**Background**

Airport security teams drive the perimeter road day and night, looking for people and for damage to the fence. They need a driverless wheeled patrol robot that does these rounds outdoors, sends live pictures to the monitoring centre and lets an operator speak to anyone it meets.

**Goals**

- Patrol for 8 hours on one charge at an average draw of 400 W.
- Reach 7 km/h, climb paved slopes of 20°, cross 100 mm kerbs and turn round in a lane 2 m wide.
- Watch two directions at once, each in colour and thermal, from at least 1.4 m above the ground. Each view turns endlessly and tilts 80° up and down.
- Stop within 1 m from full speed. Stop on touching a person, and by hand from either end.
- Let a technician change batteries and power electronics with the bodywork in place.

**Constraints**

- At most 1.6 m long, 1.0 m wide and 2.0 m high in any pose; at most 320 kg.
- At least 120 mm of ground clearance when standing.
- Work from -19 to 55 °C. Body and cameras are protected to IP55.
- Fit the existing charging station, which gives 20 A to a 51.2 V battery system. It meets two flat contact faces at the robot's rear, each 80 x 22 mm, one above the other, 43 mm between centres, with their middle 262 mm above the ground. They must be dead when undocked.
- 40 robots a year. This is a middle-priced professional machine: cost matters, but not at the expense of reliability.
- The maker is a small builder of special vehicles with sheet-metal and machining skills. There is no budget for press tools or large moulds, and two fitters assemble each robot.

---

## What the slope and the lane ask of the wheels

I size at the limit of 320 kg. A paved 20° slope asks 320 x 9.81 x (sin 20° + 0.02 cos 20°) = 1,130 N. A 2 m lane rules out a steered axle, so the robot turns by driving its two sides against each other.

| Running gear | Verdict |
|---|---|
| Four wheels, front pair steered | Cannot turn on the spot |
| Rubber tracks | Turn on the spot, but scrub and wear on tarmac all day |
| Six 490 mm wheels in line | 1,130 x 0.245 / 6 = 46 N m each, above the 40 N m rating of a 400 W drive |
| **Eight 490 mm wheels, staggered** | 35 N m each; chosen |

In line, tyres of 490 mm need more than 490 mm between axles. I set every second wheel 75 mm further out, so the tyres overlap at a pitch of 300 mm. A ridge across the path can then rise only 245 - √(245² - 150²) = 51 mm between neighbouring tyres, and the belly never meets it. The price is eight drives.

A turn on the spot drags the tyres sideways, on average 300 mm from the middle. At a friction of 0.8 that is 3,140 x 0.8 x 0.3 = 750 N m. With a mean half-track of 375 mm, each wheel needs up to 62 N m. This is above the rating but below the 100 N m peak, so turns must be short. The controller must make them in short steps, at 9° a second at most. At the corner of the largest outline allowed, 0.94 m from the middle, that is 0.15 m/s, from which the robot should stop in 10 mm, within a touch edge's 13 mm of give.

## Keeping drive torque out of the springs

Rigid axles would leave some of eight wheels in the air on rough ground. Each wheel therefore has a trailing arm, 140 mm long, with a coil-over damper 64 mm from the pivot. It moves 48 mm up to a bump rubber and 17 mm down.

If the reducer were bolted to the arm, 100 N m would change the spring force by 100 / 0.064 = 1,560 N. The spring carries only 52 N/mm x 9.5 mm = 490 N at rest, so the hull would heave at every start. Instead the reducer turns in the arm on a double-row bearing. A lever and a link, parallel to the arm and 120 mm above it, take the torque to the frame: 100 / 0.12 = 830 N in the link.

## From motor to tyre

- **Motor and reducer:** 1.27 N m through 35:1 gives 40 N m after losses. 3,000 rpm gives 2.2 m/s, or 7.9 km/h.
- **Axle:** it runs in its own 6007 and 6206 bearings. The reducer's splined shaft floats and passes torque only, so skid forces bypass the gears.
- **Worst wheel:** an outer tyre at its mean load puts 392 N x 98 mm + 314 N x 245 mm = 115 N m on the 28 mm seat, or 54 MPa. The axle is 42CrMo4. Kerb shocks and the keyway's notch must still be added to this sum.
- **Brakes:** 1.5 N m x 35 on eight wheels hold 1,710 N, which is more than the slope asks.

## Hull below, electronics above

The gearmotors lie across the hull, and two 51.2 V, 35 Ah packs stand low between them. The hull may get wet and drains; motors and packs are sealed themselves. An aluminium deck closes it, and a gasketed steel body above holds the electronics.

Each pack rises from below onto a floating plug. Drivers stand under the bonnet lid, and power units under the saddle lid or behind the rear hatch, so all are meant to come out with the body in place. Two fans draw filtered air in at the nose; it leaves through the side boxes.

## Two views at 1.65 m

A lifting mast would add a drive and seals, yet the height limit allows a fixed one. Two 80 x 80 aluminium profiles, 550 mm long, put the lenses at 1,652 mm. Their inner screws land on a steel frame inside the body, so the thin roof doesn't carry them alone.

A belt drive would need a brake to hold a camera in wind. A worm with a lead angle of 4° holds by itself when greased, as long as friction exceeds tan 4° x cos 20° = 0.07. Road vibration is to be tested; if the worm creeps, the steppers must stay energised. Its 0.22 N m stepper and 40:1 give 3 N m, if a third survives friction. The worst gust hits a pod that looks straight down: 25 m/s presses 383 Pa x 1.2 on its 168 x 97 mm sunshade, which makes 7.5 N at 109 mm, or 0.8 N m. Both worms sit in a cage that slides 0.45 mm each way to set the meshes and take up wear.

## Pieces for forty robots

| Pieces | Material | Process and what it asks |
|---|---|---|
| Frame: belly, webs, bulkheads, rails, bars | S235 | Laser, bend, saw, weld; critical seats and threads made after welding |
| Deck, side plates, lids, trays | 5052 | Laser; flat or simply bent |
| Body | DC01, 1.5 mm; roof 3 mm | Laser, bend, weld; straight folds |
| Arms, housings, head base, uprights | 6061 | Mill or turn; mating bearing seats in one set-up |
| Axles, damper posts and pins | 42CrMo4 | Turn |
| Worms and wheels | 42CrMo4, phosphor bronze | Turn and harden; hob |
| Masts | 6063 | Sawn profile |
| Corner caps, head covers, bezels | PA12 | Powder printing; no moulds |
| Camera pods | A356 | Investment casting; one casting for both hands |

Motors, reducers, dampers, wheels, bearings, packs, sensors and control units are bought.

## Cables that move

Motor cables rise in loose loops through slit grommets in the deck. Mast cables run inside the profiles. A slip ring in each head passes supply, CAN and Ethernet, so pan is endless. Camera leads go through the hollow tilt shaft.

## Stopping without software

Stop buttons, bumper edges, ultrasonic sensors and wheel speed feed a safety relay. It cuts two contactors, the drivers' torque and the brakes' current. Two diodes in series keep the dock contacts dead.

## Building and servicing it

1. Weld, drill and coat the frame.
2. Slide eight finished drive units onto their pins; fit dampers, side plates and wheels.
3. Fit the end covers, deck and electronics.
4. Lower the finished body and screw it down.
5. Fit masts and heads, then lift in the packs.

A pack change needs the robot on stands, 260 mm higher. I accept this to keep 32 kg of batteries low. The service kit needs four stands that lock onto the frame, with an M8 screw in each rear jack pad and a pin through each front tow eye, so that the robot cannot slip off. Its trolley jack needs a cradle, which carries each 16 kg pack before the pack's screws are loosened.

## Check against the brief

The model still has the 600 mm touch edges; the full-width and side edges are not yet in it.

| Target | Verdict |
|---|---|
| 8 h at 400 W | Met by new, warm packs: 2 x 51.2 x 35 / 400 = 9.0 h. Not shown for cold or aged ones, which must keep 89% of this or be larger; cold to be tested |
| 7 km/h | Met: 7.9 km/h |
| 20° paved slope | Met by calculation: 35 of 40 N m |
| 100 mm kerb | To be tested |
| Turn in 2 m | Met: the tyres sweep a circle of 1.63 m |
| Two views, colour and thermal, from 1.4 m | Met: 1,652 mm |
| Endless pan, 80° tilt | Met: endless, ±90° |
| Stop within 1 m | To be tested on the level: 0.45 m of braking at 320 kg on dry ground, plus reaction. Missed down 20°: (1,710 - 1,070) / 320 = 2.0 m/s² takes 1.2 m, so the robot needs stronger brakes or a lower speed downhill |
| Stop on touch | Missed at the outer wheels: the edges are 600 mm wide, the robot 894 mm, and nothing feels a touch at the sides. Before release, touch edges must guard the full width at both ends and both sides, wheels included; how these clear kerbs and wheel travel is to be worked out, but even the largest outline allowed turns within √(1.6² + 1.0²) = 1.89 m |
| Hand stop at both ends | Met: a stop button in each end cover |
| Live pictures and speech | Radio and horns are drawn; range and loudness to be tested |
| Service with body on | Met by layout; reach to the power relay and charge inlet, up to 102 mm beside the hatch opening, to be tested; if it fails, the opening must grow |
| Size | Met as drawn: 1,406 x 894 mm, which leaves the added touch edges 97 mm at each end and 53 mm at each side; 1,752 mm high at the worst tilt |
| 320 kg | To be weighed: budget 250 kg, but the pieces add up to an estimated 287 kg |
| 120 mm clearance | Met: 142 mm, under the tow eyes |
| -19 to 55 °C | To be tested: the zoom camera may reach 68 °C against its limit of 70 °C, and the body's air 65 °C, against which the units' ratings must be checked |
| IP55 | To be tested |
| Charging station | Met: contact sizes and places as given, charging at 20 A, dead when undocked. Open: the faces lie 17 mm behind the bumper's edge, so the buyer must say whether the station reaches them |
| Cost | Not costed; the eight drives need quotes first |
| Two fitters | Not shown: hours per robot and the lift of the finished body are to be worked out |
| No press tools or large moulds | Met; the pods need only a small pattern tool |

design.py (build123d, millimetres) builds the pieces and their assembly, and ends with product, the parts list, where each made piece names the folder of its shop programs. Its other words: bodies: what moves as one, the first standing still; joins: how the copies of a body hold; joints: a tree, each at 0 in the pose drawn; stops: copies that meet at the end of a range; loops: pins that close a linkage; couples: gears, screws, belts and cables; rolls: how it runs on the floor; springs: their two ends; cables: drawn only; order: each copy with the way it comes from, and how far; show: about six seconds of the product at work; along: threaded on before the wire is fixed; yearly: how many are made in a year; spec: the ratings, loads, sizes and flows of such a product; drives: what moves each axis; tools: tool points with their payload; tolerances: datums, sizes and fits that matter, by piece. Part 1 of 6:

FILE: design.py
"""Airport perimeter patrol robot: eight staggered, sprung and driven wheels, two pan-tilt heads on masts. Forward is +y."""

import math
from functools import cache

from build123d import *


# ---- Threads and edges
PITCH = {3: 0.5, 4: 0.7, 5: 0.8, 6: 1.0, 8: 1.25, 10: 1.5, 12: 1.75, 16: 2.0}
CLEAR = {3: 3.4, 4: 4.5, 5: 5.5, 6: 6.6, 8: 9, 10: 11, 12: 12.5, 16: 16.5}
WIDE = {5: 6, 6: 7, 8: 9, 10: 11}  # long patterns, whose mates are drilled from a template after welding: half a millimetre each way
CORE = {3: 2.5, 4: 3.3, 5: 4.2, 6: 5, 8: 6.8, 10: 8.5}
SUNK_HEAD = 2.24  # ISO 10642 head over thread diameter
LEAD_IN, CENTRE_HOLE = 0.5, 3.5
EDGE_BREAK = 0.3  # cut edges that a hand meets are chamfered or ground on the long sheets, and tumbled on the small pieces; they are drawn square
TIGHT, SNUG = 0.025, 0.018  # N7 seats of large and of small outer rings in aluminium
K6, SLIP = 0.01, 0.02  # seats of turning inner rings, and of outer rings that float
CLINCH = {3: (4.2, 6.3, 1.5), 4: (5.4, 7.9, 2), 5: (6.4, 8.7, 2), 6: (8.7, 11, 4)}  # self-clinching nuts: seat, body, height
NUT_HOLE = {d: size[0] for d, size in CLINCH.items()}
GASKET_T, GASKET_GAP = 2, 1.4  # closed-cell EPDM foam, drawn free, and the gap that squeezes it by 30%
RIVET_NUT, STOP_D = (7, 13, 16), 10  # closed M5 rivet nuts: seat, thread, length. Their heads, or rings as wide, keep the gap


def four(x, y):
    return [(-x, -y), (x, -y), (x, y), (-x, y)]


def circle_of(d, count=4, start=45):
    return [(d / 2 * math.cos(a), d / 2 * math.sin(a)) for a in (math.radians(start + 360 * k / count) for k in range(count))]


def about(centre, points):
    return [(centre[0] + u, centre[1] + v) for u, v in points]


def both(points):
    return [(side * u, v) for side in (-1, 1) for u, v in points]


# ---- Wheels
TYRE_D, TYRE_W, TREAD_PITCHES = 490, 62, 44
RIM_D, RIM_SEAT_D, RIM_W, RIM_OFFSET, DISC_T = 390, 356, 52, 3, 10  # rim 14 x 1.60
AXLE_Z = TYRE_D / 2
AXLE_PITCH, STAGGER = 300, 75
AXLE_Y = [(k - 1.5) * AXLE_PITCH for k in range(4)]
HUB_FACE = 340  # inner wheels; the second and fourth of a side stand STAGGER further out
WHEEL_BOLTS = circle_of(100)

# ---- Hull
HULL_X, HULL_Y, HULL_TOP, HULL_CHIN = 295, 625, 452, 180
BELLY_Z, BELLY_Y, BELLY_T = 150, 520, 2
SIDE_T, DECK_T, FRAME_T = 3, 4, 3
SIDE_IN, FRAME_TOP, FRAME_Y = HULL_X - SIDE_T, HULL_TOP - DECK_T, HULL_Y - FRAME_T
WEB_X = 200  # outer face of the frame's webs
WEB_IN = WEB_X - FRAME_T
RAIL_W, RAIL_T, CROSS_W, CROSS_T, DECK_PLAY = 35, 5, 30, 8, 0.6  # flat bars under the deck
SIDE_SCREW_Y, SIDE_SCREW_Z, LIP = 610, (316, 358, 400), 24
RIB_Y, RIB_H = 40, 258  # a rib holds the middle of each side plate
RIB_Z, RIB_SCREWS = BELLY_Z + BELLY_T + RIB_H / 2, [(RIB_Y + 15, 70 * (k - 1.5)) for k in range(4)]
JACK_PAD, JACK_Y = (60, 60, 6), -480  # under each web a pad at the rear and an eye in front, to jack, lift and tow
TOW_EYE, TOW_EYE_D, TOW_HOLE, TOW_T = (632, 160), 36, 18, 6
MARKER_Y, MARKER_Z, MARKER_HOLE, MARKER_H = (-590, -35, 590), 428, 12, 4.5
BATTERY, BATTERY_Y, BATTERY_FEET = (330, 180, 220), (-AXLE_PITCH, AXLE_PITCH), four(145, 70)
BAY, BAY_PLATE, BAY_T, BAY_SCREWS = (340, 190), (370, 234), 3, [(x, y) for y in (-105, 105) for x in (-140, 0, 140)]  # each pack goes in from below
# As it rises, a pack meets a floating plug under the deck. That comes out through the bay, and draws its leads after it
PACK_PLUG, PACK_FLANGE, PACK_NECK, PACK_SCREWS = (24, 60), (40, 96, 4), 8, [(0, -40), (0, 40)]
PACK_SOCKET, TERMINAL_PITCH = (10, 30), 18  # socket: floor and rim above the pack
LEAD_HOLE, DECK_DRAINS = 10, [(0, -570), (0, 570)]
GROMMET_HOLE, GROMMET_X, GROMMET_LEAD, END_GROMMET_Y = 34, 85, 45, (-562, 562)
MOTOR_GROMMET_X = (GROMMET_X, GROMMET_X, GROMMET_X, 150)  # the front ones lie beside the drivers
# The hull is open to spray and drains; the deck's grommets are slit to pass the plugs, and seal on their cables. Their ways are (place, diameter)
MOTOR_GROMMETS, MOTOR_WAYS = both([(x, y + GROMMET_LEAD) for x, y in zip(MOTOR_GROMMET_X, AXLE_Y)]), [((5, 0), 8), ((-6, 0), 6)]
PACK_PLUGS = [(GROMMET_X, y) for y in BATTERY_Y]
END_GROMMETS, END_PLACES = both([(GROMMET_X, END_GROMMET_Y[0])]) + [(-GROMMET_X, END_GROMMET_Y[1])], [*circle_of(19, 6, 0), (0, 0)]
END_CABLES = [(4, 4, 2.5, 2.5, 0, 4, 2.5), (5, 5, 3, 5, 4, 2.5, 0), (4, 4, 2.5, 5, 4, 4, 2.5)]
END_WAYS = [[(place, d) for place, d in zip(END_PLACES, sizes) if d] for sizes in END_CABLES]
GROMMETS = MOTOR_GROMMETS + END_GROMMETS

# ---- Suspension: trailing arms; these sizes run outward from the robot's middle plane
ARM_L, BUMP, DROOP, OVERSWING = 140, 20, 7, 4  # degrees up and down from level, and further up with the bump rubber squeezed
ARM_IN, BLADE_IN, ARM_T, ARM_END, ARM_END_R = 232, 242, 18, 96, 14
HOUSING_FACE = BLADE_IN + ARM_T
ARM_BOSS_D, BOSS_IN, BOSS_OUT = 60, 226, 290
# The pivot's inner bearing is pressed in between a lip and a circlip; the outer one floats in the boss.
PIVOT_BEARING, PIVOT_FROM, PIVOT_TO, PIVOT_LIP = (20, 47, 14), BOSS_IN + 2, BOSS_OUT - 1, 42  # 6204
PIVOT_SEAT, PIVOT_SLIP = PIVOT_BEARING[1] - TIGHT, PIVOT_BEARING[1] + SLIP
PIVOT_GROOVE = (49.5, PIVOT_FROM + PIVOT_BEARING[2] - ARM_IN, 1.85)  # DIN 472 47 x 1.75: diameter, from, width
DAMPER_ARM, DAMPER_L, DAMPER_X, DAMPER_D = 64, 180, 270, 26
EYE_W, EYE_D, EYE_OUT, SEAT_FILLET = 12, 14, 21, 0.8
DAMPER_Y, EYE_IN = ARM_L - DAMPER_ARM, DAMPER_X - EYE_W / 2
SPRING_WIRE, SPRING_D, SPRING_COILS, SPRING_FREE, SPRING_L, SPRING_SEAT = 6, 40, 6.5, 95.5, 86, 68
SPRING_GRADE = "EN 10270-2 TDSiCr, 1760 MPa"


def damper_length(swing):
    """Between its eyes, with the arm so many degrees up."""
    return math.hypot(DAMPER_ARM * (1 - math.cos(math.radians(swing))), DAMPER_L - DAMPER_ARM * math.sin(math.radians(swing)))


# The damper ends the swing both ways: its body meets a rubber on the rod, its piston the rod's guide.
BUMP_RUBBER, GUIDE_L, PISTON_L = (8, 22, 14), 8, 6
GUIDE_Z = SPRING_SEAT + BUMP_RUBBER[2] + DAMPER_L - damper_length(BUMP)
PISTON_Z = GUIDE_Z + GUIDE_L + damper_length(-DROOP) - DAMPER_L
# The reducer turns freely in the arm. Its lever and a link as long as the arm take the drive's torque to the frame, past the spring.
LINK_Z, LINK_IN, LINK_T, LINK_W, LINK_BUSH = 120, 227, 8, 20, (12.05, 14, 10)
LEVER_IN, LEVER_T, LEVER_HOLE, LEVER_NECK, LEVER_END = 218, 4, 84, 56, 26
BUSH_IN, BUSH_PLAY = LINK_IN - (LINK_BUSH[2] - LINK_T) / 2, 0.2
DAMPER_SEAT, LINK_SEAT = EYE_D - 0.05, LINK_BUSH[0] - 0.1
PIN_L, PIN_SHOULDER = SIDE_IN - WEB_X, PIVOT_FROM - WEB_X
PIN_SEAT, PILOT_L = {16: 18, 12: 14}, 2.7  # by the stud's size: the web's drilled hole
WASHER = {16: (17, 30, 3), 12: (13, 24, 2.5), 8: (8.4, 16, 1.6)}  # ISO 7089
STUD_RELIEF = {16: 3, 12: 2.5, 8: 2.5}  # under the washer
PIN_FLATS, PIN_FLATS_AT = {28: 24, 22: 19}, (5, 17)  # for a spanner, by the collar's size: across; from, to


def pin_steps(stud, length, collar, to, seat, end):
    """Turned pieces are lists of steps: (diameter, from, to)."""
    return [(stud, -length, -PILOT_L), (PIN_SEAT[stud] - 0.1, -PILOT_L, 0), (collar, 0, to), (seat, to, end)]


PIVOT_PIN = pin_steps(16, 29, 28, PIN_SHOULDER, PIVOT_BEARING[0], PIN_L - 0.5)
DAMPER_POST = pin_steps(12, 23, 22, EYE_IN - WEB_X, DAMPER_SEAT, PIN_L)
LINK_POST = pin_steps(12, 23, 22, BUSH_IN - BUSH_PLAY - WEB_X, LINK_SEAT, PIN_L)
PIVOT_THREAD, DAMPER_THREAD, LINK_THREAD = (10, 20), (8, 16), (6, 16)  # tapped ends: size, depth
# Arm and lever each carry a pin: a nut draws its collar onto their face, its pilot stands in a reamed hole, a circlip keeps the eye on.
ARM_EYE, LEVER_EYE = 16, 10
DAMPER_CLIP, LINK_CLIP = (13.4, DAMPER_X + EYE_W / 2 - HOUSING_FACE, 1.1), (11.5, BUSH_IN + LINK_BUSH[2] + BUSH_PLAY - LEVER_IN - LEVER_T, 1.1)  # grooves, DIN 471
DAMPER_PIN = [(12, -39, 0.5 - ARM_T), (ARM_EYE - 0.05, 0.5 - ARM_T, 0), (28, 0, EYE_IN - HOUSING_FACE), (DAMPER_SEAT, EYE_IN - HOUSING_FACE, DAMPER_CLIP[1] + 4)]
LINK_COLLAR = BUSH_IN - BUSH_PLAY - LEVER_IN - LEVER_T
LINK_PIN = [(8, -18, 0.3 - LEVER_T), (LEVER_EYE - 0.04, 0.3 - LEVER_T, 0), (22, 0, LINK_COLLAR), (LINK_SEAT, LINK_COLLAR, LINK_CLIP[1] + 4)]
PIVOT_SPACER = (28, 20.2, PIVOT_TO - PIVOT_FROM - 2 * PIVOT_BEARING[2])  # outside, bore, length
PIVOT_COLLAR = (28, 20.2, SIDE_IN - PIVOT_TO)
POST_COLLAR = (20, EYE_D + 0.2, SIDE_IN - EYE_IN - EYE_W - 0.2)
LINK_SLEEVE = (16, 13, SIDE_IN - BUSH_IN - LINK_BUSH[2] - 0.5)

# ---- Wheel drive
WHEEL_RATIO = 35
REDUCER_D, REDUCER_L, REDUCER_FLANGE, FLANGE_CORNER_D, REDUCER_FLANGE_T = 80, 96, 90, 116, 10  # size 80 planetary, square flange
REDUCER_BOLTS, MOTOR_BOLTS = circle_of(100), circle_of(70)
MOTOR_W, MOTOR_L, MOTOR_FLANGE_T, MOTOR_PLUGS, MOTOR_PLUG_H = 60, 128, 8, (-45, -105), 12  # 60 mm servo frame
MOTOR_FACE = ARM_IN - REDUCER_L
# Two rows of angular contact hold the gearmotor square in the arm; the housing's pilot stands in the same bore.
CASE_BEARING, CASE_BEARING_AT, CASE_LIP = (55, 72, 13), 244, 68  # 3811
CASE_SEAT, CASE_BEARING_END, ADAPTER_T = CASE_BEARING[1] - TIGHT, CASE_BEARING_AT + CASE_BEARING[2], 9
ADAPTER = [(FLANGE_CORNER_D, 0, ADAPTER_T), (59, ADAPTER_T, CASE_BEARING_AT - ARM_IN), (CASE_BEARING[0] + K6, CASE_BEARING_AT - ARM_IN, 28.5)]
ADAPTER_BORE, ADAPTER_GROOVE = [(REDUCER_D, 0, 3.5), (46, 3.5, ADAPTER[-1][2])], (53.8, CASE_BEARING_END - ARM_IN, 1.6)  # snap ring SW 55
# The axle's inner bearing stands between a shoulder and a circlip; the outer one floats in the housing. Axle and bore step, so no ring is pressed over another's seat.
AXLE_BEARING, WHEEL_BEARING, AXLE_BEARING_AT, WHEEL_BEARING_AT = (35, 62, 14), (30, 62, 16), 264, 298  # 6007, 6206
AXLE_BEARING_END, BEARINGS_END = AXLE_BEARING_AT + AXLE_BEARING[2], WHEEL_BEARING_AT + WHEEL_BEARING[2]
AXLE_SEAL = (45, 65, 8)
HOUSING_D, HOUSING_L, HOUSING_FLANGE_T, HOUSING_PILOT = 76, 64, 10, 2.8
HOUSING = [(CASE_SEAT - 0.02, -HOUSING_PILOT, 0), (FLANGE_CORNER_D, 0, HOUSING_FLANGE_T), (HOUSING_D, HOUSING_FLANGE_T, HOUSING_L)]
HOUSING_GROOVE = (65, AXLE_BEARING_END - HOUSING_FACE, 2.15)  # DIN 472 62 x 2: diameter, from, width
HOUSING_BORE = [
    (64, -HOUSING_PILOT, 1.5), (56, 1.5, AXLE_BEARING_AT - HOUSING_FACE), (AXLE_BEARING[1] - TIGHT, AXLE_BEARING_AT - HOUSING_FACE, HOUSING_GROOVE[1] + 1),
    (WHEEL_BEARING[1] + SLIP, HOUSING_GROOVE[1] + 1, HOUSING_L - AXLE_SEAL[2]), (AXLE_SEAL[1], HOUSING_L - AXLE_SEAL[2], HOUSING_L),
]
HUB_T, HUB_PILOT, HUB_WASHER = 10, (56, 4), (17, 40, 6)
HUB_D, HUB_SQUARE, HUB_SEAT = 120, 90, 28
HUB = [(AXLE_SEAL[0], BEARINGS_END - HUB_FACE, -HUB_T), (HUB_D, -HUB_T, 0), (HUB_PILOT[0] - 0.1, 0, HUB_PILOT[1])]
HUB_BORE = [(HUB_SEAT + 0.03, HUB[0][1], HUB_PILOT[1])]
HUB_KEY, HUB_KEY_AT, HUB_KEY_FLOOR, HUB_KEYWAY = (8, 7, 25), HUB_FACE - 11.5, HUB_SEAT / 2 - 4, HUB_SEAT / 2 + 3.3  # DIN 6885 A 8 x 7 x 25
# The reducer's shaft floats in the axle's greased spline, DIN 5480 20 x 1.25 x 14, and passes torque only. The broach runs out in a relief.
SPLINE_TEETH, SPLINE_PLAY, SPLINE_L, SPLINE_RELIEF, SOCKET_L = 14, 0.1, 25, (22, 5), 33
SHAFT_SPLINE, SOCKET_SPLINE, AXLE_HEAD = (17.25, 19.75), (17.5, 20), (42, 26)  # smallest and largest diameter; the head's diameter and length
SPACER_SEAT = 33
AXLE_SPACER = (40, SPACER_SEAT + 0.2, WHEEL_BEARING_AT - AXLE_BEARING_END)
AXLE_SLEEVE = (AXLE_SEAL[0], HUB_SEAT + 0.1, STAGGER)


def axle_steps(more):
    spacer, wheel, hub = (at - 0.5 - AXLE_BEARING_AT for at in (AXLE_BEARING_END, WHEEL_BEARING_AT, BEARINGS_END))
    end = HUB_FACE + HUB_PILOT[1] - 1 - AXLE_BEARING_AT + more
    return [(AXLE_HEAD[0], -AXLE_HEAD[1], 0), (AXLE_BEARING[0] + K6, 0, spacer), (SPACER_SEAT, spacer, wheel), (WHEEL_BEARING[0] + K6, wheel, hub), (HUB_SEAT, hub, end), (16, end, end + 29)]


def spline(diameters, play):
    """The corners of a splined shaft, or with play of its socket; the involute flanks are drawn straight"""
    middle = sum(SHAFT_SPLINE) / 4
    half = lambda r: (math.pi * middle / SPLINE_TEETH + play) / (2 * middle) - (r - middle) * math.tan(math.radians(30)) / middle
    low, high = (d / 2 for d in diameters)
    tooth = [(low, -half(low)), (high, -half(high)), (high, half(high)), (low, half(low))]
    return [(r * math.cos(a + k * math.tau / SPLINE_TEETH), r * math.sin(a + k * math.tau / SPLINE_TEETH)) for k in range(SPLINE_TEETH) for r, a in tooth]


# ---- End covers
NOSE_Y, NOSE_TOP, NOSE_LOW = 675, 405, 220
NOSE = [(-HULL_Y - 5, HULL_TOP), (-NOSE_Y, NOSE_TOP), (-NOSE_Y, NOSE_LOW), (-HULL_Y - 5, HULL_CHIN)]
CAP_IN, CAP_FOLD, CAP_SWEEP, CAP_T = 198, 232, 17, 3
PANEL_X, PANEL_T = 213, 2
PANEL_Y = NOSE_Y - CAP_T
BUMPER_Z, BUMPER_L, BUMPER_RAIL, BUMPER_H, BUMPER_DEPTH = 338, 600, (30, 6), 34, 22
BUMPER_FLOOR, BUMPER_SLOT = 3, (20, 21.4)  # the rail's dovetail: mouth and root
BUMPER_STOP_X, BUMPER_BOSS = 280, 24  # the rail's ends bear on bosses of the caps, where a screw's head stops the edge's foot
BEAM, BEAM_WALL, BEAM_HOLE = (PANEL_Y - PANEL_T - HULL_Y, 25), 1.5, 16  # a box section backs the rail's middle
COVER_SCREW_X, COVER_SCREW_Z, BUMPER_LEAD_X = 206, 247, -60
COVER_SCREWS = both([(COVER_SCREW_X, COVER_SCREW_Z), (COVER_SCREW_X, BUMPER_Z)])
STRIP_X, STRIP_W, STRIP_LOW, STRIP_UP = 217, 11, 356, 36
BUTTON_HOLE, STRIP_LEADS = 22.3, (STRIP_X + 1, STRIP_X + 15)
BARREL_L, GAUGE_DEPTH, TWIN_DEPTH, SONAR_DEPTH, MARKER_DEPTH, CONTACT_SCREW_L = 30, 14, 20, 22, 10, 25
POWER_X, GAUGE_X, GAUGE, GAUGE_HOLE = 42, -74, (66, 34), (58, 26)
EYE_Z, TWIN_X, TWIN_Z, TWIN_HOLE = 383, 112, 369, (46, 21)
DOCK_Z, DOCK_BLOCK, DOCK_BAR, DOCK_BAR_GAP = 262, (100, 82, 10), (80, 22, 4), 43
DOCK_SCREWS, DOCK_BAR_SCREWS = both([(30, 0)]), both([(20, 0)])

# ---- Body
SHEET_T = 1.5
BODY_X, BODY_Y, FLANGE_X = 210, 610, 245
CABINET_Y, CABINET_TOP = -395, 830
BODY_Z, SADDLE_Z = HULL_TOP + GASKET_GAP, 728
SADDLE_LID, BONNET_LID, LID_RIM, LID_T = (390, 310), (390, 260), 25, 3  # service lids over the power shelf and over the drivers
LID_TOP = GASKET_GAP + LID_T
TOWER_REAR, TOWER_FRONT, TOWER_TOP = -65, 330, 974
NECK_Z, SHOULDER_X, SHOULDER_Z, FACET_Z, FACET_X = 885, 252, 931, 960, 248
BONNET_HIGH, BONNET_LOW = 713, 660
BODY_IN = BODY_X - SHEET_T
BODY_SCREW_X, BODY_SCREW_Y = 228, [-594 + 108 * k for k in range(12)]
BODY_SCREWS = both([(BODY_SCREW_X, y) for y in BODY_SCREW_Y])
# Nose and tail are folded inward onto the gasket, and screwed from below. The body is welded standing on a flat table; its corners are filled and ground flush
END_FLANGE, END_SCREW_X, ACCESS_HOLE = 24, (-135, -45, 45, 135), 14
END_SCREW_Y = BODY_Y - END_FLANGE / 2 - SHEET_T
END_SCREWS = [[(x, way * END_SCREW_Y) for x in END_SCREW_X] for way in (-1, 1)]
TOWER_SCREWS = both([(236, 953), (80, 953), (198, 853), (198, 744), (66, 744)])
PLUG_PLATE, PLUG_PLATE_Z, PLUG_PLATE_SCREWS = (96, 110), 887, both([(40, 42), (40, 14), (40, -14), (40, -42)])
PLUG_PLATE_T, PLUG_PLATE_UP, PLUG_GLANDS = 4, 4, both([(15, -36)])
TOWER_OPENING, PLUG_OPENING, COVER_LOW = ([(0, 855)], (360, 170)), (62, 92), 734
HATCH, HATCH_WINDOW, HATCH_OPENING, HATCH_Z, HATCH_T = 185, 138, 116, 565, 3
HATCH_NOTCH, HATCH_UNDERCUT = (24, 4), (24, 11)  # a fingernail gets under the panel's lower edge
LANYARD_AT, LANYARD_EYE_Z = (0, -40), 5  # the panel hangs on a wire when it is off
SONAR_X, SONAR_Z, SONAR_D, SONAR_EARS = 160, 494, 40, both([(33, 0)])
SONAR_RING, SONAR_GROOVE = (43, 1.5), (2.1, 1.15)  # an O-ring behind the wall: bore, cord; its groove's width and depth
HANDLE_Y, HANDLE_Z, HANDLE_HOLE, HANDLE_RIM = 548, 548, (92, 48), (106, 62)
# Air comes in at the nose, runs the body's length and leaves through the floors of the side boxes
FAN_X, FAN_Z, FAN_W, FAN_T, FAN_HOLE, FAN_SCREWS, HOOD = 110, 570, 120, 25, 116, four(52.5, 52.5), (150, 150, 40)
VENT, VENT_UP, WALL_LEAD_DOWN, FLOOR_SLOT, FLOOR_SLOTS = (90, 62), 8, 39, (10, 110), [(26 + 18 * k, 0) for k in range(6)]
BOX_OUT, BOX_L, BOX_H, BOX_R, BOX_T, BOX_Y, BOX_Z = 138, 148, 103, 18, 2, -498, 630
BOX_SCREWS, BEACON_X, BEACON_SCREWS, BEACON_FOOT, BEACON_PAD = four(62, 35), 72, [(0, -25), (0, 25)], (90, 100), 2
DOME_Y, DOME_D, DOME_STUD = -520, 150, 24
HORN_Y, HORN_Z, HORN_X, HORN_MOUTH, HORN_SCREWS = -218, 797, 175, (195, 126), [(90, -25), (90, 25)]
POLE_AT, POLE_FOOT, POLE_GAP, POLE_D, POLE_TOP, POLE_SCREWS = (-153, -458), (28, 55, 96), 29, 20, 1260, both([(8.5, 0)])
POLE_SET_Z, POLE_FOOT_R, ROD_TOP, RADIO_Z, TIE_Z = 78, 10, 1110, 1152, (1136, 1229)
ROD_BASE, ROD_GROOVES = 137, ((99, 5), (117, 2), (125, 2))  # from, width
RADIO_PORT, RADIO_PORT_Z, RADIO_RIBS = (18, 56), -102, (30, 46, 62, 90)
POLE_DOUBLER, ROD_LOW, FOOT_DRAIN = (75, 120, 5), 60, 4  # both bores drain
ROD_LEAD_Z, ROD_LEAD_HOLE, ROD_GLAND = 42, 12, (POLE_AT[0], -411)  # the rod's lead leaves the foot in front, for a gland that a spanner reaches
POLE_WALL, POLE_PLAY, POLE_THREAD, RADIO_GLAND = 2, 0.2, 12, (-115, -445)

# ---- Masts
MAST_X, MAST_Y, MAST_W, MAST_L, MAST_CORES = 185, -5, 80, 550, four(20, 20)
LIDAR_Y, LIDAR_MAST_L, LIDAR_PLATE, LIDAR_SCREWS = 270, 254, 104, both([(46, 0)])
MAST_WINDOW, LIDAR_WINDOW = (34, 117, 77, 4), (18, 68, 46, 8.5)  # wide, high, its middle below the top, corner
WINDOW_DEPTH, MAST_THREAD, LIDAR_GLAND = 14, (8, 18), (10, -60, 12)
PLATE_W, PLATE_T, PLATE_SCREWS, PLATE_BORE = 120, 10, four(48, 48), 24
ROOF_T, PAD_W, RIDGE_W = 3, 140, 124
SHIM_T, MAST_DRAIN = 1, (4, 5)  # shims of 0 to 2 fill the gap between roof and mast frames; the drain's height and size
WELD_NUT = (14, 6.5, 10.5)  # DIN 929 M8: across, height, seat
MAST_WAYS, LIDAR_WAYS = [((0, -3), 5), ((-2.2, 2.6), 4), ((2.4, 2.6), 3)], [((0, -5), 5), ((0, 5), 4)]
PAD_TOP = TOWER_TOP + PLATE_T
MAST_Z = PAD_TOP + PLATE_T
HEAD_Z = MAST_Z + MAST_L + PLATE_T
FRONT_CAMERA_Z, FRONT_CAMERA_SCREWS = 1145, both([(20, 25)])
LADDER_X = MAST_X - PLATE_SCREWS[2][0]  # the mast frames stand under the masts' inner screws
BAR_W, BAR_T, FOOT_BAR_T, POST_W, POST_WALL, POST_Y, TRAY_BAR_Z, TRAY_BAR_T = 40, 8, 6, 30, 2, (MAST_Y, LIDAR_Y), 562, 6
ROOF_SCREW_Y, POST_VENT = 310, (0, 30)

# ---- Pan-tilt head: z from the top of the mast plate
BASE_FLANGE, BASE_W, BASE_H, BASE_FLOOR, BASE_ROOM, BASE_PILOT = (112, 5), 92, 33, 6, 56, 18
BASE_FLANGE_R, BASE_R, TILT_Z = 8, 16, 101
SKIRT_Z, WAIST_Z, SEAM_Z, CROWN_Z, SHELL_T = 35, 70, 136, 158, 2.5
SKIRT, HEAD, HEAD_R = (102, 108), (116, 130), 12
CAP_SCREWS = four(20, 60)
POD_IN, POD_W, POD_REAR, POD_FRONT, POD_LOW, POD_HIGH, POD_R = 66, 86, -80, 62, -47, 42, 8
POD_X, POD_Z = POD_IN + POD_W / 2, (POD_LOW + POD_HIGH) / 2
BEZEL_T, BEZEL_SCREWS, PANE_D = 8, four(36, 37.5), 56
PANE_SEAT, TAPE_T = 5, 0.8
VISOR_Y, VISOR_L, VISOR_GAP, VISOR_SCREWS = 0, 168, 5, [(0, -45), (0, 45)]  # the heads pass each other by 5 in every pose
# Inside the head
MODULE, TEETH, WORM_D, WHEEL_FACE, BACKLASH = 1, 40, 14, 8, 0.03
CENTRES = (MODULE * TEETH + WORM_D) / 2
LEAD_ANGLE = math.degrees(math.atan(MODULE / WORM_D))
PAN_WORM, TILT_WORM = (CENTRES, 72), (-22, TILT_Z + CENTRES)  # x, z
SHAFT_D, SHAFT_FLAT, FLAT_L = 17, 8, 8
PAN_BEARING, PAN_BEARING_AT, TILT_BEARING, WORM_BEARING, NECK_BEARING = (25, 37, 7), (18, 34), (17, 26, 5), (8, 16, 5), (10, 15, 4)  # 6805, 6803, F688, F6700
PAN_TOP, SEAL = PAN_BEARING_AT[1] + PAN_BEARING[2], (45, 62, 7)
WHEEL_HUB_L = 12
WORM_WHEEL = [(28, -WHEEL_FACE / 2 - WHEEL_HUB_L, -WHEEL_FACE / 2), (MODULE * (TEETH + 2), -WHEEL_FACE / 2, WHEEL_FACE / 2)]
WHEEL_SET = -WHEEL_FACE / 2 - WHEEL_HUB_L / 2
WHEEL_SEAT = PAN_WORM[1] + WORM_WHEEL[0][1]
SPINDLE = [(BASE_PILOT - 0.04, 2, BASE_FLOOR), (44, BASE_FLOOR, 13), (28.5, 13, PAN_BEARING_AT[0]), (PAN_BEARING[0] - 0.01, PAN_BEARING_AT[0], WHEEL_SEAT), (SHAFT_D - 0.03, WHEEL_SEAT, 76)]
SPINDLE_BORE, SPINDLE_GROOVE, SPINDLE_SCREWS = [(12.6, 2, 30), (10, 30, 76)], (23.9, PAN_TOP, 1.3), circle_of(35)  # groove: DIN 471 25 x 1.2
SLIP_RING_Z, HEAD_PLUG_L = (6, 35), 16
PAN_HUB = [(SEAL[0], 14, 37.5), (96, 37.5, PAN_TOP + 2)]
PAN_HUB_BORE, PAN_HUB_GROOVE = [(PAN_BEARING[1] - SNUG, 14, PAN_TOP), (35, PAN_TOP, PAN_TOP + 2)], (38.2, PAN_BEARING_AT[0] - 1.6, 1.6)  # snap ring SB 37, which has no lugs
PAN_SPACER = (28.5, 25.2, PAN_BEARING_AT[1] - PAN_BEARING_AT[0] - PAN_BEARING[2])
UPRIGHT_X, UPRIGHT_T, UPRIGHT_W, UPRIGHT_Z, UPRIGHT_TOP = 41, 10, 44, PAN_TOP + 2, 134
UPRIGHT_OUT = UPRIGHT_X + UPRIGHT_T / 2
UPRIGHT_FEET, CHEEK_SCREW_Z, SHELL_SCREW = four(UPRIGHT_X, 8), (50, 119), (12, 128)
CHEEK_T, CHEEK_TOP, CHEEK_WINDOW, CHEEK_WINDOWS = 5, 149, (28, 24), [(-11, 81), (17, 124)]
CHEEK_OUT = UPRIGHT_W / 2 + CHEEK_T
# A dowel places each upright. Two pins tie the cheeks into a cage that carries both worms; it slides 0.45 each way under its screws.
# Sideways that sets the pan mesh and upward the tilt mesh, each to 0.05 of backlash, and later takes up their wear.
DOWEL, DOWEL_IN, CHEEK_HOLE, CHEEK_BORE = (3, 10), 6, 3.9, (6.8, 2)
TIE_PIN, TIE_PINS, TIE_SLOT = (6, 55), both([(24, 51)]), 7.4  # pressed into the front cheek; the rear one has a hole and a slot
# A pin in the tilt wheel meets one of two in the left upright.
TILT_STOP, STOP_PIN, STOP_PIN_IN, WHEEL_PIN_R, UPRIGHT_PIN_R = 95, (4, 14), 6, 15, 17.5
STOP_ANGLE = math.radians(TILT_STOP) + math.acos((WHEEL_PIN_R**2 + UPRIGHT_PIN_R**2 - STOP_PIN[0] ** 2) / (2 * WHEEL_PIN_R * UPRIGHT_PIN_R))
STOP_PINS = both([(UPRIGHT_PIN_R * math.sin(STOP_ANGLE), -UPRIGHT_PIN_R * math.cos(STOP_ANGLE))])
# Each wheel's boss has a magnet, which a Hall switch in the front cheek sees at one angle.
MAGNET, HOME_D, HOME_L, HOME_GAP = (4, 2), 5, 20, 1.5
HOME_SWITCHES = [(0, PAN_WORM[1] + WHEEL_SET), (TILT_WORM[0] - WHEEL_SET, TILT_Z)]
STEPPER_W, STEPPER_L, STEPPER_PILOT, STEPPER_SCREWS = 42, 28, 22, four(15.5, 15.5)  # NEMA 17
STEPPER_SOCKET, PILOT_DEPTH, TANG = (24, 0, 22), 2.2, (3, 10)  # the shaft is flatted on both sides: across, its length
# Each worm's flanged bearing takes its thrust both ways: a screw holds the inner ring, two more the flange.
WORM_FLANGE, FLANGE_SEAT, KEEPER_SCREWS, WORM_THREAD = (18, 0, 1), (18.2, 0.9), circle_of(23.4, 2, 75), (5, 9.5)
WORM_BEARING_AT = FLANGE_SEAT[1] - WORM_FLANGE[2] - CHEEK_OUT
WORM_SHOULDER = WORM_BEARING_AT + WORM_BEARING[2]
# Its other end floats in a bearing whose flange lies under the motor's pilot, and has a slot for the motor's tang.
NECK_BEARING_AT, WORM_END = CHEEK_OUT - PILOT_DEPTH - NECK_BEARING[2], 24.5
NECK_FLANGE = (16.5, 3.2, NECK_BEARING[2])
NECK_SEAT = (NECK_FLANGE[0] + 0.2, PILOT_DEPTH + NECK_FLANGE[2] - NECK_FLANGE[1])
WORM = [(WORM_BEARING[0] - 0.01, WORM_BEARING_AT + 0.3, WORM_SHOULDER), (10.5, WORM_SHOULDER, -9), (WORM_D + 2 * MODULE, -9, 9), (NECK_BEARING[0] - 0.02, 9, WORM_END)]
WORM_SLOT = (TANG[0] + 0.1, 8)
V_RING_GAP = 6  # V-25A as fitted
POD_FLANGE = HEAD[0] / 2 + V_RING_GAP - UPRIGHT_OUT
# The pods are aluminium: each camera's heat goes through its carrier, laid on with paste, into the wall. The hub's flange seals on an O-ring in a milled seat, and a vent lets the pod breathe.
POD_T, POD_RIB, POD_SEAT, POD_RING, RING_GAP = 3, 4.5, (58.2, 1), (54, 1.5), 1.15  # the seat's diameter and depth; the ring's bore and cord, and its height as squeezed
POD_FACE, POD_VENT, VENT_THREAD = POD_IN + POD_SEAT[1] - UPRIGHT_OUT, (0, 0), (6, 0.75)
POD_HUB = [(19.5, 0, 1), (26, 1, POD_FLANGE), (POD_SEAT[0] - 0.2, POD_FLANGE, POD_FACE - RING_GAP), (POD_RING[0], POD_FACE - RING_GAP, POD_FACE)]
BEZEL_THREAD, VISOR_THREAD = (3, 8), (3, 6)
HEATER = (43, 49, 0.3)  # a foil ring on the inside of each window
POD_HUB_SET, POD_SCREWS = 5.5, circle_of(43)
TILT_SHAFT_L, TILT_SHAFT_BORE, TILT_CABLE_HOLE = 120, 12, (12, 11)
TILT_FLATS = (-UPRIGHT_OUT - POD_HUB_SET, TILT_WORM[0] - WHEEL_SET, UPRIGHT_OUT + POD_HUB_SET)
CARRIER_W, CARRIER_L, CARRIER_T = 60, 70, 5
CAMERA_LOW, CAMERA_SOCKET, CAMERA_SCREWS = -28, 3, [(0, -20), (0, 20)]
CARRIER_X = POD_T - POD_W / 2
HEAD_BOARD, HEAD_BOARD_Z, HEAD_BOARD_SCREWS = (88, 50), 77, four(33, 20)
INNER_SOCKETS = {"slip ring": (-2, 4), "thermal link": (-18, 11.5), "zoom link": (-10.5, 11.5), "home": (-10.5, 1), "pan": (-18, -0.5)}
HEAD_SOCKETS = INNER_SOCKETS | {"tilt": (-22, -14), "thermal": (7, 20), "zoom": (21, 20)}
BOARD_T, BOARD_GAP = 1.6, 8

# ---- Electrics: length, width, height of each unit, and where its copies stand
SHELF_X, SHELF_Y, SHELF_Z, SHELF_T, SHELF_FOOT = 178, (-548, -105), 560, 4, 22
SHELF_WINDOW, SHELF_WINDOW_Y = (300, 80), -416
# One row stands behind the hatch and three under the saddle lid; drivers and chopper stand on edge under the bonnet lid. Each unit comes out with the body in place.
ROW_Y, DRIVER_Y, DRIVER_PITCH = (-508, -324, -240, -150), 455, 42
SHELF_SCREWS = both([(SHELF_X + 13, SHELF_Y[0] + 25), (SHELF_X + 13, SHELF_Y[1] - 25)])
MOUNT_H = 15
TRAY, TRAY_Y, TRAY_Z = (384, 236), (MAST_Y + LIDAR_Y) / 2, TRAY_BAR_Z + TRAY_BAR_T + MOUNT_H
TRAY_MOUNTS = about((0, TRAY_Y), four(LADDER_X, 100))
EAR, EAR_T = 10, 3
UNITS = {
    "Servo driver": ((34, 130, 100), HULL_TOP, [(DRIVER_PITCH * (k - 2), DRIVER_Y) for k in range(4)]),
    "Brake chopper": ((34, 130, 100), HULL_TOP, [(2 * DRIVER_PITCH, DRIVER_Y)]),
    "Isolator": ((76, 50, 56), SHELF_Z, [(-40, ROW_Y[0])]),
    "Brake switch": ((50, 50, 44), SHELF_Z, [(28, ROW_Y[0])]),
    "Power relay": ((44, 50, 40), SHELF_Z, [(79, ROW_Y[0])]),
    "Charge inlet": ((56, 50, 30), SHELF_Z, [(132, ROW_Y[0])]),
    "Main fuse": ((70, 50, 30), SHELF_Z, [(-128, ROW_Y[1])]),
    "Contactor": ((56, 50, 58), SHELF_Z, [(-58, ROW_Y[1]), (3, ROW_Y[1])]),
    "Bus bar": ((130, 36, 22), SHELF_Z, [(102, ROW_Y[1])]),
    "Converter 24 V": ((100, 70, 39), SHELF_Z, [(-117, ROW_Y[2])]),
    "Converter 12 V": ((84, 70, 32), SHELF_Z, [(-21, ROW_Y[2])]),
    "Head fuses": ((40, 56, 30), SHELF_Z, [(44, ROW_Y[2])]),
    "Safety relay": ((100, 60, 44), SHELF_Z, [(117, ROW_Y[2])]),
    "Branch fuses": ((80, 56, 30), SHELF_Z, [(30, ROW_Y[3])]),
    "Amplifier": ((90, 56, 30), SHELF_Z, [(121, ROW_Y[3])]),
    "Computer": ((110, 150, 55), TRAY_Z + SHELF_T, [(-132, TRAY_Y), (132, TRAY_Y)]),
    "Network switch": ((130, 70, 30), TRAY_Z + SHELF_T, [(0, TRAY_Y - 55)]),
    "Inertial unit": ((70, 60, 28), TRAY_Z + SHELF_T, [(0, TRAY_Y + 60)]),
}
LAMP_BOARD, LAMP_BOARD_AT, LAMP_BOARD_SCREWS = (150, 70), (-90, ROW_Y[3]), four(70, 30)
LAMP_OUTPUTS = ("left beacon", "right beacon", "rear strips", "front strips", "left markers", "right markers", "fans", "brakes")
LAMP_SOCKETS = {name: (15 * (k - 3.5), 28) for k, name in enumerate(LAMP_OUTPUTS)} | {"supply": (-50, -28), "bus": (10, -28), "power relay": (50, -28)}


def ears(name):
    """Where the screws of a unit go, about its middle."""
    (length, width, _), _, _ = UNITS[name]
    return [(-length / 2 + EAR, -width / 2 - EAR / 2), (length / 2 - EAR, width / 2 + EAR / 2)]


def unit_screws(level):
    return [p for name, (_, z, spots) in UNITS.items() if z == level for spot in spots for p in about(spot, ears(name))]


# ======== Features that many pieces share ========
def top(z):
    """A plane that looks up; its coordinates are x, y."""
    return Plane.XY.offset(z)


def rear(y):
    """A plane that looks to the rear; its coordinates are x, z."""
    return Plane.XZ.offset(-y)


def right(x):
    """A plane that looks to the right; its coordinates are y, z."""
    return Plane.YZ.offset(x)


def facing(point, way):
    return Plane(point, z_dir=way)


def pads(plane, points, size, height, r=0, mode=Mode.ADD):
    """Round (size: a diameter) or rectangular pads that rise from the plane."""
    with BuildSketch(plane) as sketch:
        with Locations(*points):
            if not isinstance(size, tuple):
                Circle(size / 2)
            elif 2 * r == min(size):
                SlotOverall(max(size), min(size), rotation=90 * (size[1] > size[0]))
            elif r:
                RectangleRounded(*size, r)
            else:
                Rectangle(*size)
    extrude(sketch.sketch, amount=height, dir=plane.z_dir, mode=mode)


def holes(plane, points, size, depth, r=0):
    """Holes or windows that go down from the plane."""
    pads(plane, points, size, -depth, r, Mode.SUBTRACT)


def outline(plane, corners, r=0):
    with BuildSketch(plane) as sketch:
        with BuildLine():
            FilletPolyline(corners, radius=r, close=True) if r else Polyline(corners, close=True)
        make_face()
    return sketch.sketch


def spun(corners, plane=Plane.XY, mode=Mode.ADD):
    """Revolves (radius, height) corners about the plane's normal."""
    section = Plane(plane.origin, x_dir=plane.x_dir, z_dir=-plane.y_dir)
    revolve(outline(section, corners), Axis(plane.origin, plane.z_dir), mode=mode)


def drilled(plane, d, depth):
    spun([(0, 0), (d / 2, 0), (d / 2, -depth), (0, -depth - 0.3 * d)], plane, Mode.SUBTRACT)


def tapped(plane, points, d, depth):
    """Blind threads, drilled three pitches deeper."""
    holes(plane, points, d, depth)
    for point in points:
        drilled(plane.shift_origin(plane.from_local_coords(point)), CORE[d], depth + 3 * PITCH[d])


def reamed(plane, points, d, depth):
    """Blind holes for dowels."""
    for point in points:
        drilled(plane.shift_origin(plane.from_local_coords(point)), d, depth)


def countersunk(plane, points, d, depth):
    holes(plane, points, CLEAR[d], depth)
    r = SUNK_HEAD * d / 2 + 0.1
    for point in points:
        spun([(0, 0), (r, 0), (0, -r)], plane.shift_origin(plane.from_local_coords(point)), Mode.SUBTRACT)


def contour(steps, inside=False, edge=LEAD_IN):
    """The (radius, z) corners of turned steps, each free edge chamfered."""
    way, corners = (1 if inside else -1), []
    for k, (d, start, end) in enumerate(steps):
        for z, inward, other in ((start, 1, k - 1), (end, -1, k + 1)):
            step = way * (steps[other][0] - d) / 2 if 0 <= other < len(steps) else edge
            c = min(edge, max(step, 0))
            pair = [(d / 2 + way * c, z), (d / 2, z + inward * c)] if c else [(d / 2, z)]
            corners += [p for p in pair[::inward] if p not in corners[-1:]]
    return corners


def turned(steps, bore=None, edge=LEAD_IN, plane=Plane.XY):
    inside = contour(bore, True, edge) if bore else [(0, steps[0][1]), (0, steps[-1][2])]
    spun(contour(steps, False, edge) + inside[::-1], plane)


def groove(d, start, width, skin):
    """A groove from the diameter skin to the diameter d."""
    spun([(d / 2, start), (skin / 2, start), (skin / 2, start + width), (d / 2, start + width)], mode=Mode.SUBTRACT)


def beside(line, t):
    """The line that runs t to the left of a line of corners."""
    points = [Vector(p) for p in line]
    left = [Vector(a.Y - b.Y, b.X - a.X).normalized() for a, b in zip(points, points[1:])]
    shifts = [left[0], *((a + b) / (1 + a.dot(b)) for a, b in zip(left, left[1:])), left[-1]]
    return [((p + s * t).X, (p + s * t).Y) for p, s in zip(points, shifts)]


def bent(plane, line, t, radii=None):
    """The section of a bent sheet that lies to the left of the line; inside radii t, unless listed."""
    radii = radii or [t] * (len(line) - 2)
    turns_left = [(Vector(b) - Vector(a)).cross(Vector(c) - Vector(b)).Z > 0 for a, b, c in zip(line, line[1:], line[2:])]
    other = beside(line, t)
    with BuildSketch(plane) as sketch:
        with BuildLine():
            FilletPolyline(line, radius=[r + t * left for r, left in zip(radii, turns_left)])
            FilletPolyline(other, radius=[r + t * (not left) for r, left in zip(radii, turns_left)])
            Line(line[0], other[0])
            Line(line[-1], other[-1])
        make_face()
    return sketch.sketch


def lofted(sections, mode=Mode.ADD, ruled=True):
    """Lofts through rounded rectangles: (plane, width, height, corner)."""
    faces = []
    for plane, width, height, r in sections:
        with BuildSketch(plane) as sketch:
            RectangleRounded(width, height, r)
        faces.append(sketch.sketch)
    loft(faces, ruled=ruled, mode=mode)


def hexagon(plane, across, height, mode=Mode.ADD):
    with BuildSketch(plane) as sketch:
        RegularPolygon(across / 2, 6, major_radius=False)
    extrude(sketch.sketch, amount=height, mode=mode)


ORIGIN = [(0, 0)]


# ======== Frame and hull ========
BELLY = [(-FRAME_Y, HULL_CHIN + 1), (-BELLY_Y, BELLY_Z), (BELLY_Y, BELLY_Z), (FRAME_Y, HULL_CHIN + 1)]
BAYS, BELLY_DRAINS, DRAIN_D = [(0, y) for y in BATTERY_Y], both([(x, y) for x in (100, 260) for y in (-500, 0, 500)]), 10
BAY_NUTS = [p for bay in BAYS for p in about(bay, BAY_SCREWS)]
PIVOTS = [(y + ARM_L, AXLE_Z) for y in AXLE_Y]
POSTS = [(y + DAMPER_Y, AXLE_Z + DAMPER_L) for y in AXLE_Y]
LINK_POSTS = [(y, z + LINK_Z) for y, z in PIVOTS]
SIDE_SCREWS = both([(SIDE_SCREW_Y, z) for z in SIDE_SCREW_Z]) + about((0, RIB_Z), RIB_SCREWS)
LEAD_Z = 412  # where the strips' leads cross the webs


def swing_slots(plane, width, depth):
    """The room that something of that width sweeps on the end of each arm."""
    with BuildSketch(plane) as sketch:
        for pivot in PIVOTS:
            SlotArc(Edge.make_circle(ARM_L, Plane((*pivot, 0)), 180 - BUMP - OVERSWING, 180 + DROOP), width)
    extrude(sketch.sketch, amount=depth, dir=plane.z_dir, mode=Mode.SUBTRACT)


def chin(way):
    """The underside of the belly's rear (-1) or front (1) slope, below the body's end screws."""
    (y0, z0), (y1, z1) = BELLY[2:]
    return Plane((0, way * END_SCREW_Y, z0 + (z1 - z0) * (END_SCREW_Y - y0) / (y1 - y0)), (1, 0, 0), (0, way * (z1 - z0), y0 - y1))


def make_belly():
    with BuildPart() as part:
        extrude(bent(right(0), BELLY, BELLY_T), amount=SIDE_IN, both=True)
        holes(top(BELLY_Z + BELLY_T), BAYS, BAY, BELLY_T, 10)
        holes(top(BELLY_Z + BELLY_T), BAY_NUTS, NUT_HOLE[6], BELLY_T)
        holes(top(BELLY_Z + BELLY_T), BELLY_DRAINS, DRAIN_D, BELLY_T)
        for way in (-1, 1):  # for the driver of the body's end screws
            holes(chin(way), [(x, 0) for x in END_SCREW_X], ACCESS_HOLE, BELLY_T)
    return part.part


def make_battery_plate():
    with BuildPart() as part:
        pads(top(0), ORIGIN, BAY_PLATE, BAY_T, 10)
        holes(top(BAY_T), BATTERY_FEET + BAY_SCREWS, CLEAR[6], BAY_T)
    return part.part


def make_web():
    floor = [(max(-FRAME_Y, min(y, FRAME_Y)), z + 0.2 * (k in (0, 3))) for k, (y, z) in enumerate(beside(BELLY, BELLY_T))]
    with BuildPart() as part:
        extrude(outline(right(0), [(-FRAME_Y, floor[0][1]), *floor[1:3], (FRAME_Y, floor[3][1]), (FRAME_Y, FRAME_TOP), (-FRAME_Y, FRAME_TOP)]), amount=FRAME_T, dir=(1, 0, 0))
        swing_slots(right(0), REDUCER_D + 8, FRAME_T)
        holes(right(FRAME_T), PIVOTS, PIN_SEAT[16], FRAME_T)
        holes(right(FRAME_T), POSTS + LINK_POSTS, PIN_SEAT[12], FRAME_T)
        holes(right(FRAME_T), [(y + 245, 390) for y in AXLE_Y[:3]], (80, 60), FRAME_T, 20)  # lightening and cable windows
        holes(right(FRAME_T), [(-560, 365)], (90, 120), FRAME_T, 20)
        holes(right(FRAME_T), [(578, LEAD_Z)], (44, 36), FRAME_T, 10)
    return part.part


STRIP_LEAD_HOLES = both([(STRIP_LEADS[1], EYE_Z)])


def make_bulkhead():
    lip_low = 290
    with BuildPart() as part:
        line = [(-SIDE_IN, LIP - HULL_Y), (-SIDE_IN, -HULL_Y), (SIDE_IN, -HULL_Y), (SIDE_IN, LIP - HULL_Y)]
        extrude(bent(top(HULL_CHIN), line, FRAME_T), amount=FRAME_TOP - HULL_CHIN, dir=(0, 0, 1))
        holes(top(lip_low), both([(SIDE_IN, -HULL_Y)]), (18, 2 * LIP + 2), lip_low)  # room for the front arms' pivots
        holes(rear(-HULL_Y), [(0, 321)], (370, 212), FRAME_T, 15)
        holes(rear(-HULL_Y), COVER_SCREWS, NUT_HOLE[4], FRAME_T)
        holes(rear(-HULL_Y), STRIP_LEAD_HOLES, LEAD_HOLE + 4, FRAME_T)
        holes(right(SIDE_IN), [(-SIDE_SCREW_Y, z) for z in SIDE_SCREW_Z], NUT_HOLE[6], 2 * SIDE_IN)
    return part.part


def tube(plane, size, wall, length):
    pads(plane, ORIGIN, size, length, 1.5 * wall)
    pads(plane, ORIGIN, (size[0] - 2 * wall, size[1] - 2 * wall), length, wall / 2, Mode.SUBTRACT)

def make_rib():
    with BuildPart() as part:
        extrude(bent(top(0), [(WEB_X, RIB_Y), (SIDE_IN, RIB_Y), (SIDE_IN, RIB_Y + LIP)], FRAME_T), amount=RIB_H / 2, both=True)
        holes(rear(RIB_Y), [((WEB_X + SIDE_IN) / 2 - 2, way * 60) for way in (1, -1)], (50, 85), FRAME_T, 20)
        holes(right(SIDE_IN), RIB_SCREWS, NUT_HOLE[6], FRAME_T)
    return part.part


def make_bumper_beam():
    with BuildPart() as part:
        tube(right(-CAP_IN), BEAM, BEAM_WALL, 2 * CAP_IN)
        holes(rear(-BEAM[0] / 2), [(BUMPER_LEAD_X, 0)], BEAM_HOLE, BEAM[0])
    return part.part


def make_jack_pad():
    with BuildPart() as part:
        pads(top(0), ORIGIN, JACK_PAD[:2], JACK_PAD[2], 6)
        holes(top(JACK_PAD[2]), ORIGIN, 8, JACK_PAD[2])  # M8, tapped before welding: a screw locks the stand to it
    return part.part


def make_tow_eye():
    (y, z), r = TOW_EYE, TOW_EYE_D / 2
    (y0, z0), (y1, z1) = BELLY[2:]
    under_belly = [(at, z0 + (z1 - z0) * (at - y0) / (y1 - y0)) for at in (540, 610)]
    with BuildPart() as part:
        with BuildSketch(right(0)):
            with BuildLine():
                Polyline((y, z - r), (560, z - r), *under_belly, (y, z + r))
                ThreePointArc((y, z + r), (y + r, z), (y, z - r))
            make_face()
        extrude(amount=TOW_T, dir=(1, 0, 0))
        holes(right(TOW_T), [TOW_EYE], TOW_HOLE, TOW_T)
    return part.part


RAIL_HOLES = [(BODY_SCREW_X - WEB_X - RAIL_W / 2, y) for y in BODY_SCREW_Y]
CROSS_HOLES = both([(LADDER_X, 0)])


def make_rail():
    with BuildPart() as part:
        pads(top(0), ORIGIN, (RAIL_W, 2 * FRAME_Y), RAIL_T)
        holes(top(RAIL_T), RAIL_HOLES, 5, RAIL_T)
    return part.part


def make_cross_bar():
    with BuildPart() as part:
        pads(top(0), ORIGIN, (2 * WEB_IN, CROSS_W), CROSS_T)
        holes(top(CROSS_T), CROSS_HOLES, 6, CROSS_T)
    return part.part


def make_side_plate():
    with BuildPart() as part:
        corners = [(-HULL_Y, HULL_CHIN), (-BELLY_Y, BELLY_Z), (BELLY_Y, BELLY_Z), (HULL_Y, HULL_CHIN), (HULL_Y, HULL_TOP), (-HULL_Y, HULL_TOP)]
        extrude(outline(right(0), corners, 2), amount=SIDE_T, dir=(1, 0, 0))
        ahead, up = ARM_L * (1 - math.cos(math.radians(BUMP + OVERSWING))), ARM_L * math.sin(math.radians(BUMP + OVERSWING))
        slot = HOUSING_D + 20
        holes(right(SIDE_T), [(y + ahead / 2, BELLY_Z) for y in AXLE_Y], (slot, 2 * (AXLE_Z - BELLY_Z + up) + slot), SIDE_T, slot / 2)
        for points, d in ((PIVOTS, PIVOT_THREAD[0]), (POSTS, DAMPER_THREAD[0]), (LINK_POSTS, LINK_THREAD[0]), (SIDE_SCREWS, 6)):
            holes(right(SIDE_T), points, WIDE[d], SIDE_T)
        holes(right(SIDE_T), [(y, MARKER_Z) for y in MARKER_Y], MARKER_HOLE, SIDE_T)
    return part.part


PACK_THREADS = [p for at in PACK_PLUGS for p in about(at, PACK_SCREWS)]
DECK_THREADS = unit_screws(HULL_TOP) + SHELF_SCREWS + PACK_THREADS
DECK_SCREWS = both([(LADDER_X, y) for y in AXLE_Y])


def make_deck():
    with BuildPart() as part:
        pads(top(0), ORIGIN, (2 * (SIDE_IN - DECK_PLAY), 2 * HULL_Y), DECK_T, 2)
        holes(top(DECK_T), BODY_SCREWS + END_SCREWS[0] + END_SCREWS[1], WIDE[5], DECK_T)
        holes(top(DECK_T), DECK_SCREWS, WIDE[6], DECK_T)
        holes(top(DECK_T), GROMMETS, GROMMET_HOLE, DECK_T)
        holes(top(DECK_T), PACK_PLUGS, tuple(size + 2 for size in PACK_PLUG), DECK_T, 5)
        holes(top(DECK_T), DECK_THREADS, 4, DECK_T)
        holes(top(DECK_T), DECK_DRAINS, 12, DECK_T)  # M12 x 1.5
    return part.part


def make_drain_plug():
    with BuildPart() as part:
        hexagon(top(0), 17, -6)
        pads(top(0), ORIGIN, 12, DECK_T)
        holes(top(DECK_T), ORIGIN, 6, DECK_T + 4)
    return part.part


def make_pack_plug():
    """About its flange's upper face; its contacts and guide pins are left off"""
    length = FRAME_TOP - BELLY_Z - BATTERY[2] - PACK_SOCKET[0]
    with BuildPart() as part:
        pads(top(PACK_NECK), ORIGIN, PACK_PLUG, -length - PACK_NECK, 4)
        chamfer(part.faces().sort_by(Axis.Z)[0].edges(), 3)
        pads(top(0), ORIGIN, PACK_FLANGE[:2], -PACK_FLANGE[2], 5)
        holes(top(0), PACK_SCREWS, CLEAR[4], PACK_FLANGE[2])
    return part.part


def make_grommet(hole, wall, ways=None):
    r, barb = hole / 2, 0.6
    with BuildPart() as part:
        spun([(0, -2), (r - 0.5, -2), (r + barb, -0.6), (r + barb, 0), (r, 0), (r, wall), (r + 2, wall), (r + 2, wall + 2), (0, wall + 2)])
        for place, d in ways or [((0, 0), hole - 4)]:
            holes(top(wall + 2), [place], d, wall + 4)
    return part.part


def make_marker_lamp():
    with BuildPart() as part:
        spun([(0, -MARKER_DEPTH), (MARKER_HOLE / 2 - 1, -MARKER_DEPTH), (MARKER_HOLE / 2 + 0.6, -SIDE_T), (MARKER_HOLE / 2, -SIDE_T), (MARKER_HOLE / 2, 0), (11.5, 0), (11.5, 2), (10, 3.3), (6, MARKER_H - 0.3), (0, MARKER_H)])
    return part.part


# ======== Suspension; z runs outward along the axle, x toward the pivot ========
def arm_blade():
    half = ARM_END / 2
    with BuildSketch() as blade:
        with BuildLine():
            FilletPolyline([(ARM_L, ARM_BOSS_D / 2), (half, half), (-half, half), (-half, -half), (half, -half), (ARM_L, -ARM_BOSS_D / 2)], radius=ARM_END_R)
            ThreePointArc((ARM_L, -ARM_BOSS_D / 2), (ARM_L + ARM_BOSS_D / 2, 0), (ARM_L, ARM_BOSS_D / 2))
        make_face()
    return blade.sketch


ARM_TOP, BOSS_LOW, BOSS_HIGH, CASE_FLOOR, PIVOT_FLOOR = (x - ARM_IN for x in (HOUSING_FACE, BOSS_IN, BOSS_OUT, CASE_BEARING_AT, PIVOT_FROM))


def make_swing_arm():
    pivot = [(ARM_L, 0)]
    with BuildPart() as part:
        extrude(Pos(Z=ARM_TOP) * arm_blade(), amount=ARM_T, dir=(0, 0, -1))
        pads(top(BOSS_LOW), pivot, ARM_BOSS_D, BOSS_HIGH - BOSS_LOW)
        for d, floor in ((PIVOT_LIP, BOSS_LOW), (PIVOT_SEAT, PIVOT_FLOOR), (PIVOT_SLIP, PIVOT_GROOVE[1] + 1)):
            holes(top(BOSS_HIGH), pivot, d, BOSS_HIGH - floor)
        pads(top(PIVOT_GROOVE[1]), pivot, PIVOT_GROOVE[0], PIVOT_GROOVE[2], mode=Mode.SUBTRACT)
        holes(top(ARM_TOP), [(DAMPER_Y, 0)], ARM_EYE, ARM_T)
        holes(top(ARM_TOP), ORIGIN, CASE_LIP, ARM_T)
        holes(top(ARM_TOP), ORIGIN, CASE_SEAT, ARM_TOP - CASE_FLOOR)
        holes(top(ARM_TOP), REDUCER_BOLTS, 6, ARM_T)
        mouths = ((CASE_SEAT, ARM_TOP), (ARM_EYE, ARM_TOP), (PIVOT_SLIP, BOSS_HIGH))
        chamfer([e for e in part.edges().filter_by(GeomType.CIRCLE) for d, z in mouths if abs(2 * e.radius - d) + abs(e.arc_center.Z - z) < 0.01], 0.4)
    return part.part


def stud_pin(steps, flats, fillet_r=0):
    """A stud with its relief, a pilot, a collar with flats from and to these heights, and a seat."""
    (stud, _, pilot), _, (collar, _, shoulder), (seat, _, _) = steps
    turned(steps)
    if fillet_r:
        fillet([e for e in edges().filter_by(GeomType.CIRCLE) if abs(2 * e.radius - seat) + abs(e.arc_center.Z - shoulder) < 0.01], fillet_r)
    groove(stud - 1.5 * PITCH[stud], pilot - STUD_RELIEF[stud], STUD_RELIEF[stud], stud + 0.5)
    holes(top(flats[1]), [(0, way * (PIN_FLATS[collar] / 2 + 5)) for way in (1, -1)], (30, 10), flats[1] - flats[0])


def post(steps, thread, fillet_r=0):
    with BuildPart() as part:
        stud_pin(steps, PIN_FLATS_AT, fillet_r)
        tapped(top(steps[-1][2]), ORIGIN, *thread)
    return part.part


def eye_pin(steps, clip, fillet_r=0):
    with BuildPart() as part:
        stud_pin(steps, steps[2][1:], fillet_r)
        groove(*clip, steps[-1][0] + 1)
    return part.part


def make_pivot_pin():
    return post(PIVOT_PIN, PIVOT_THREAD)


def make_damper_post():
    return post(DAMPER_POST, DAMPER_THREAD, SEAT_FILLET)


def make_link_post():
    return post(LINK_POST, LINK_THREAD)


def make_damper_pin():
    return eye_pin(DAMPER_PIN, DAMPER_CLIP, SEAT_FILLET)


def make_link_pin():
    return eye_pin(LINK_PIN, LINK_CLIP)


def make_link_sleeve():
    d, bore, length = LINK_SLEEVE
    return make_ring(bore, d, length)


LINK_EYES = [(0, 0), (ARM_L, 0)]
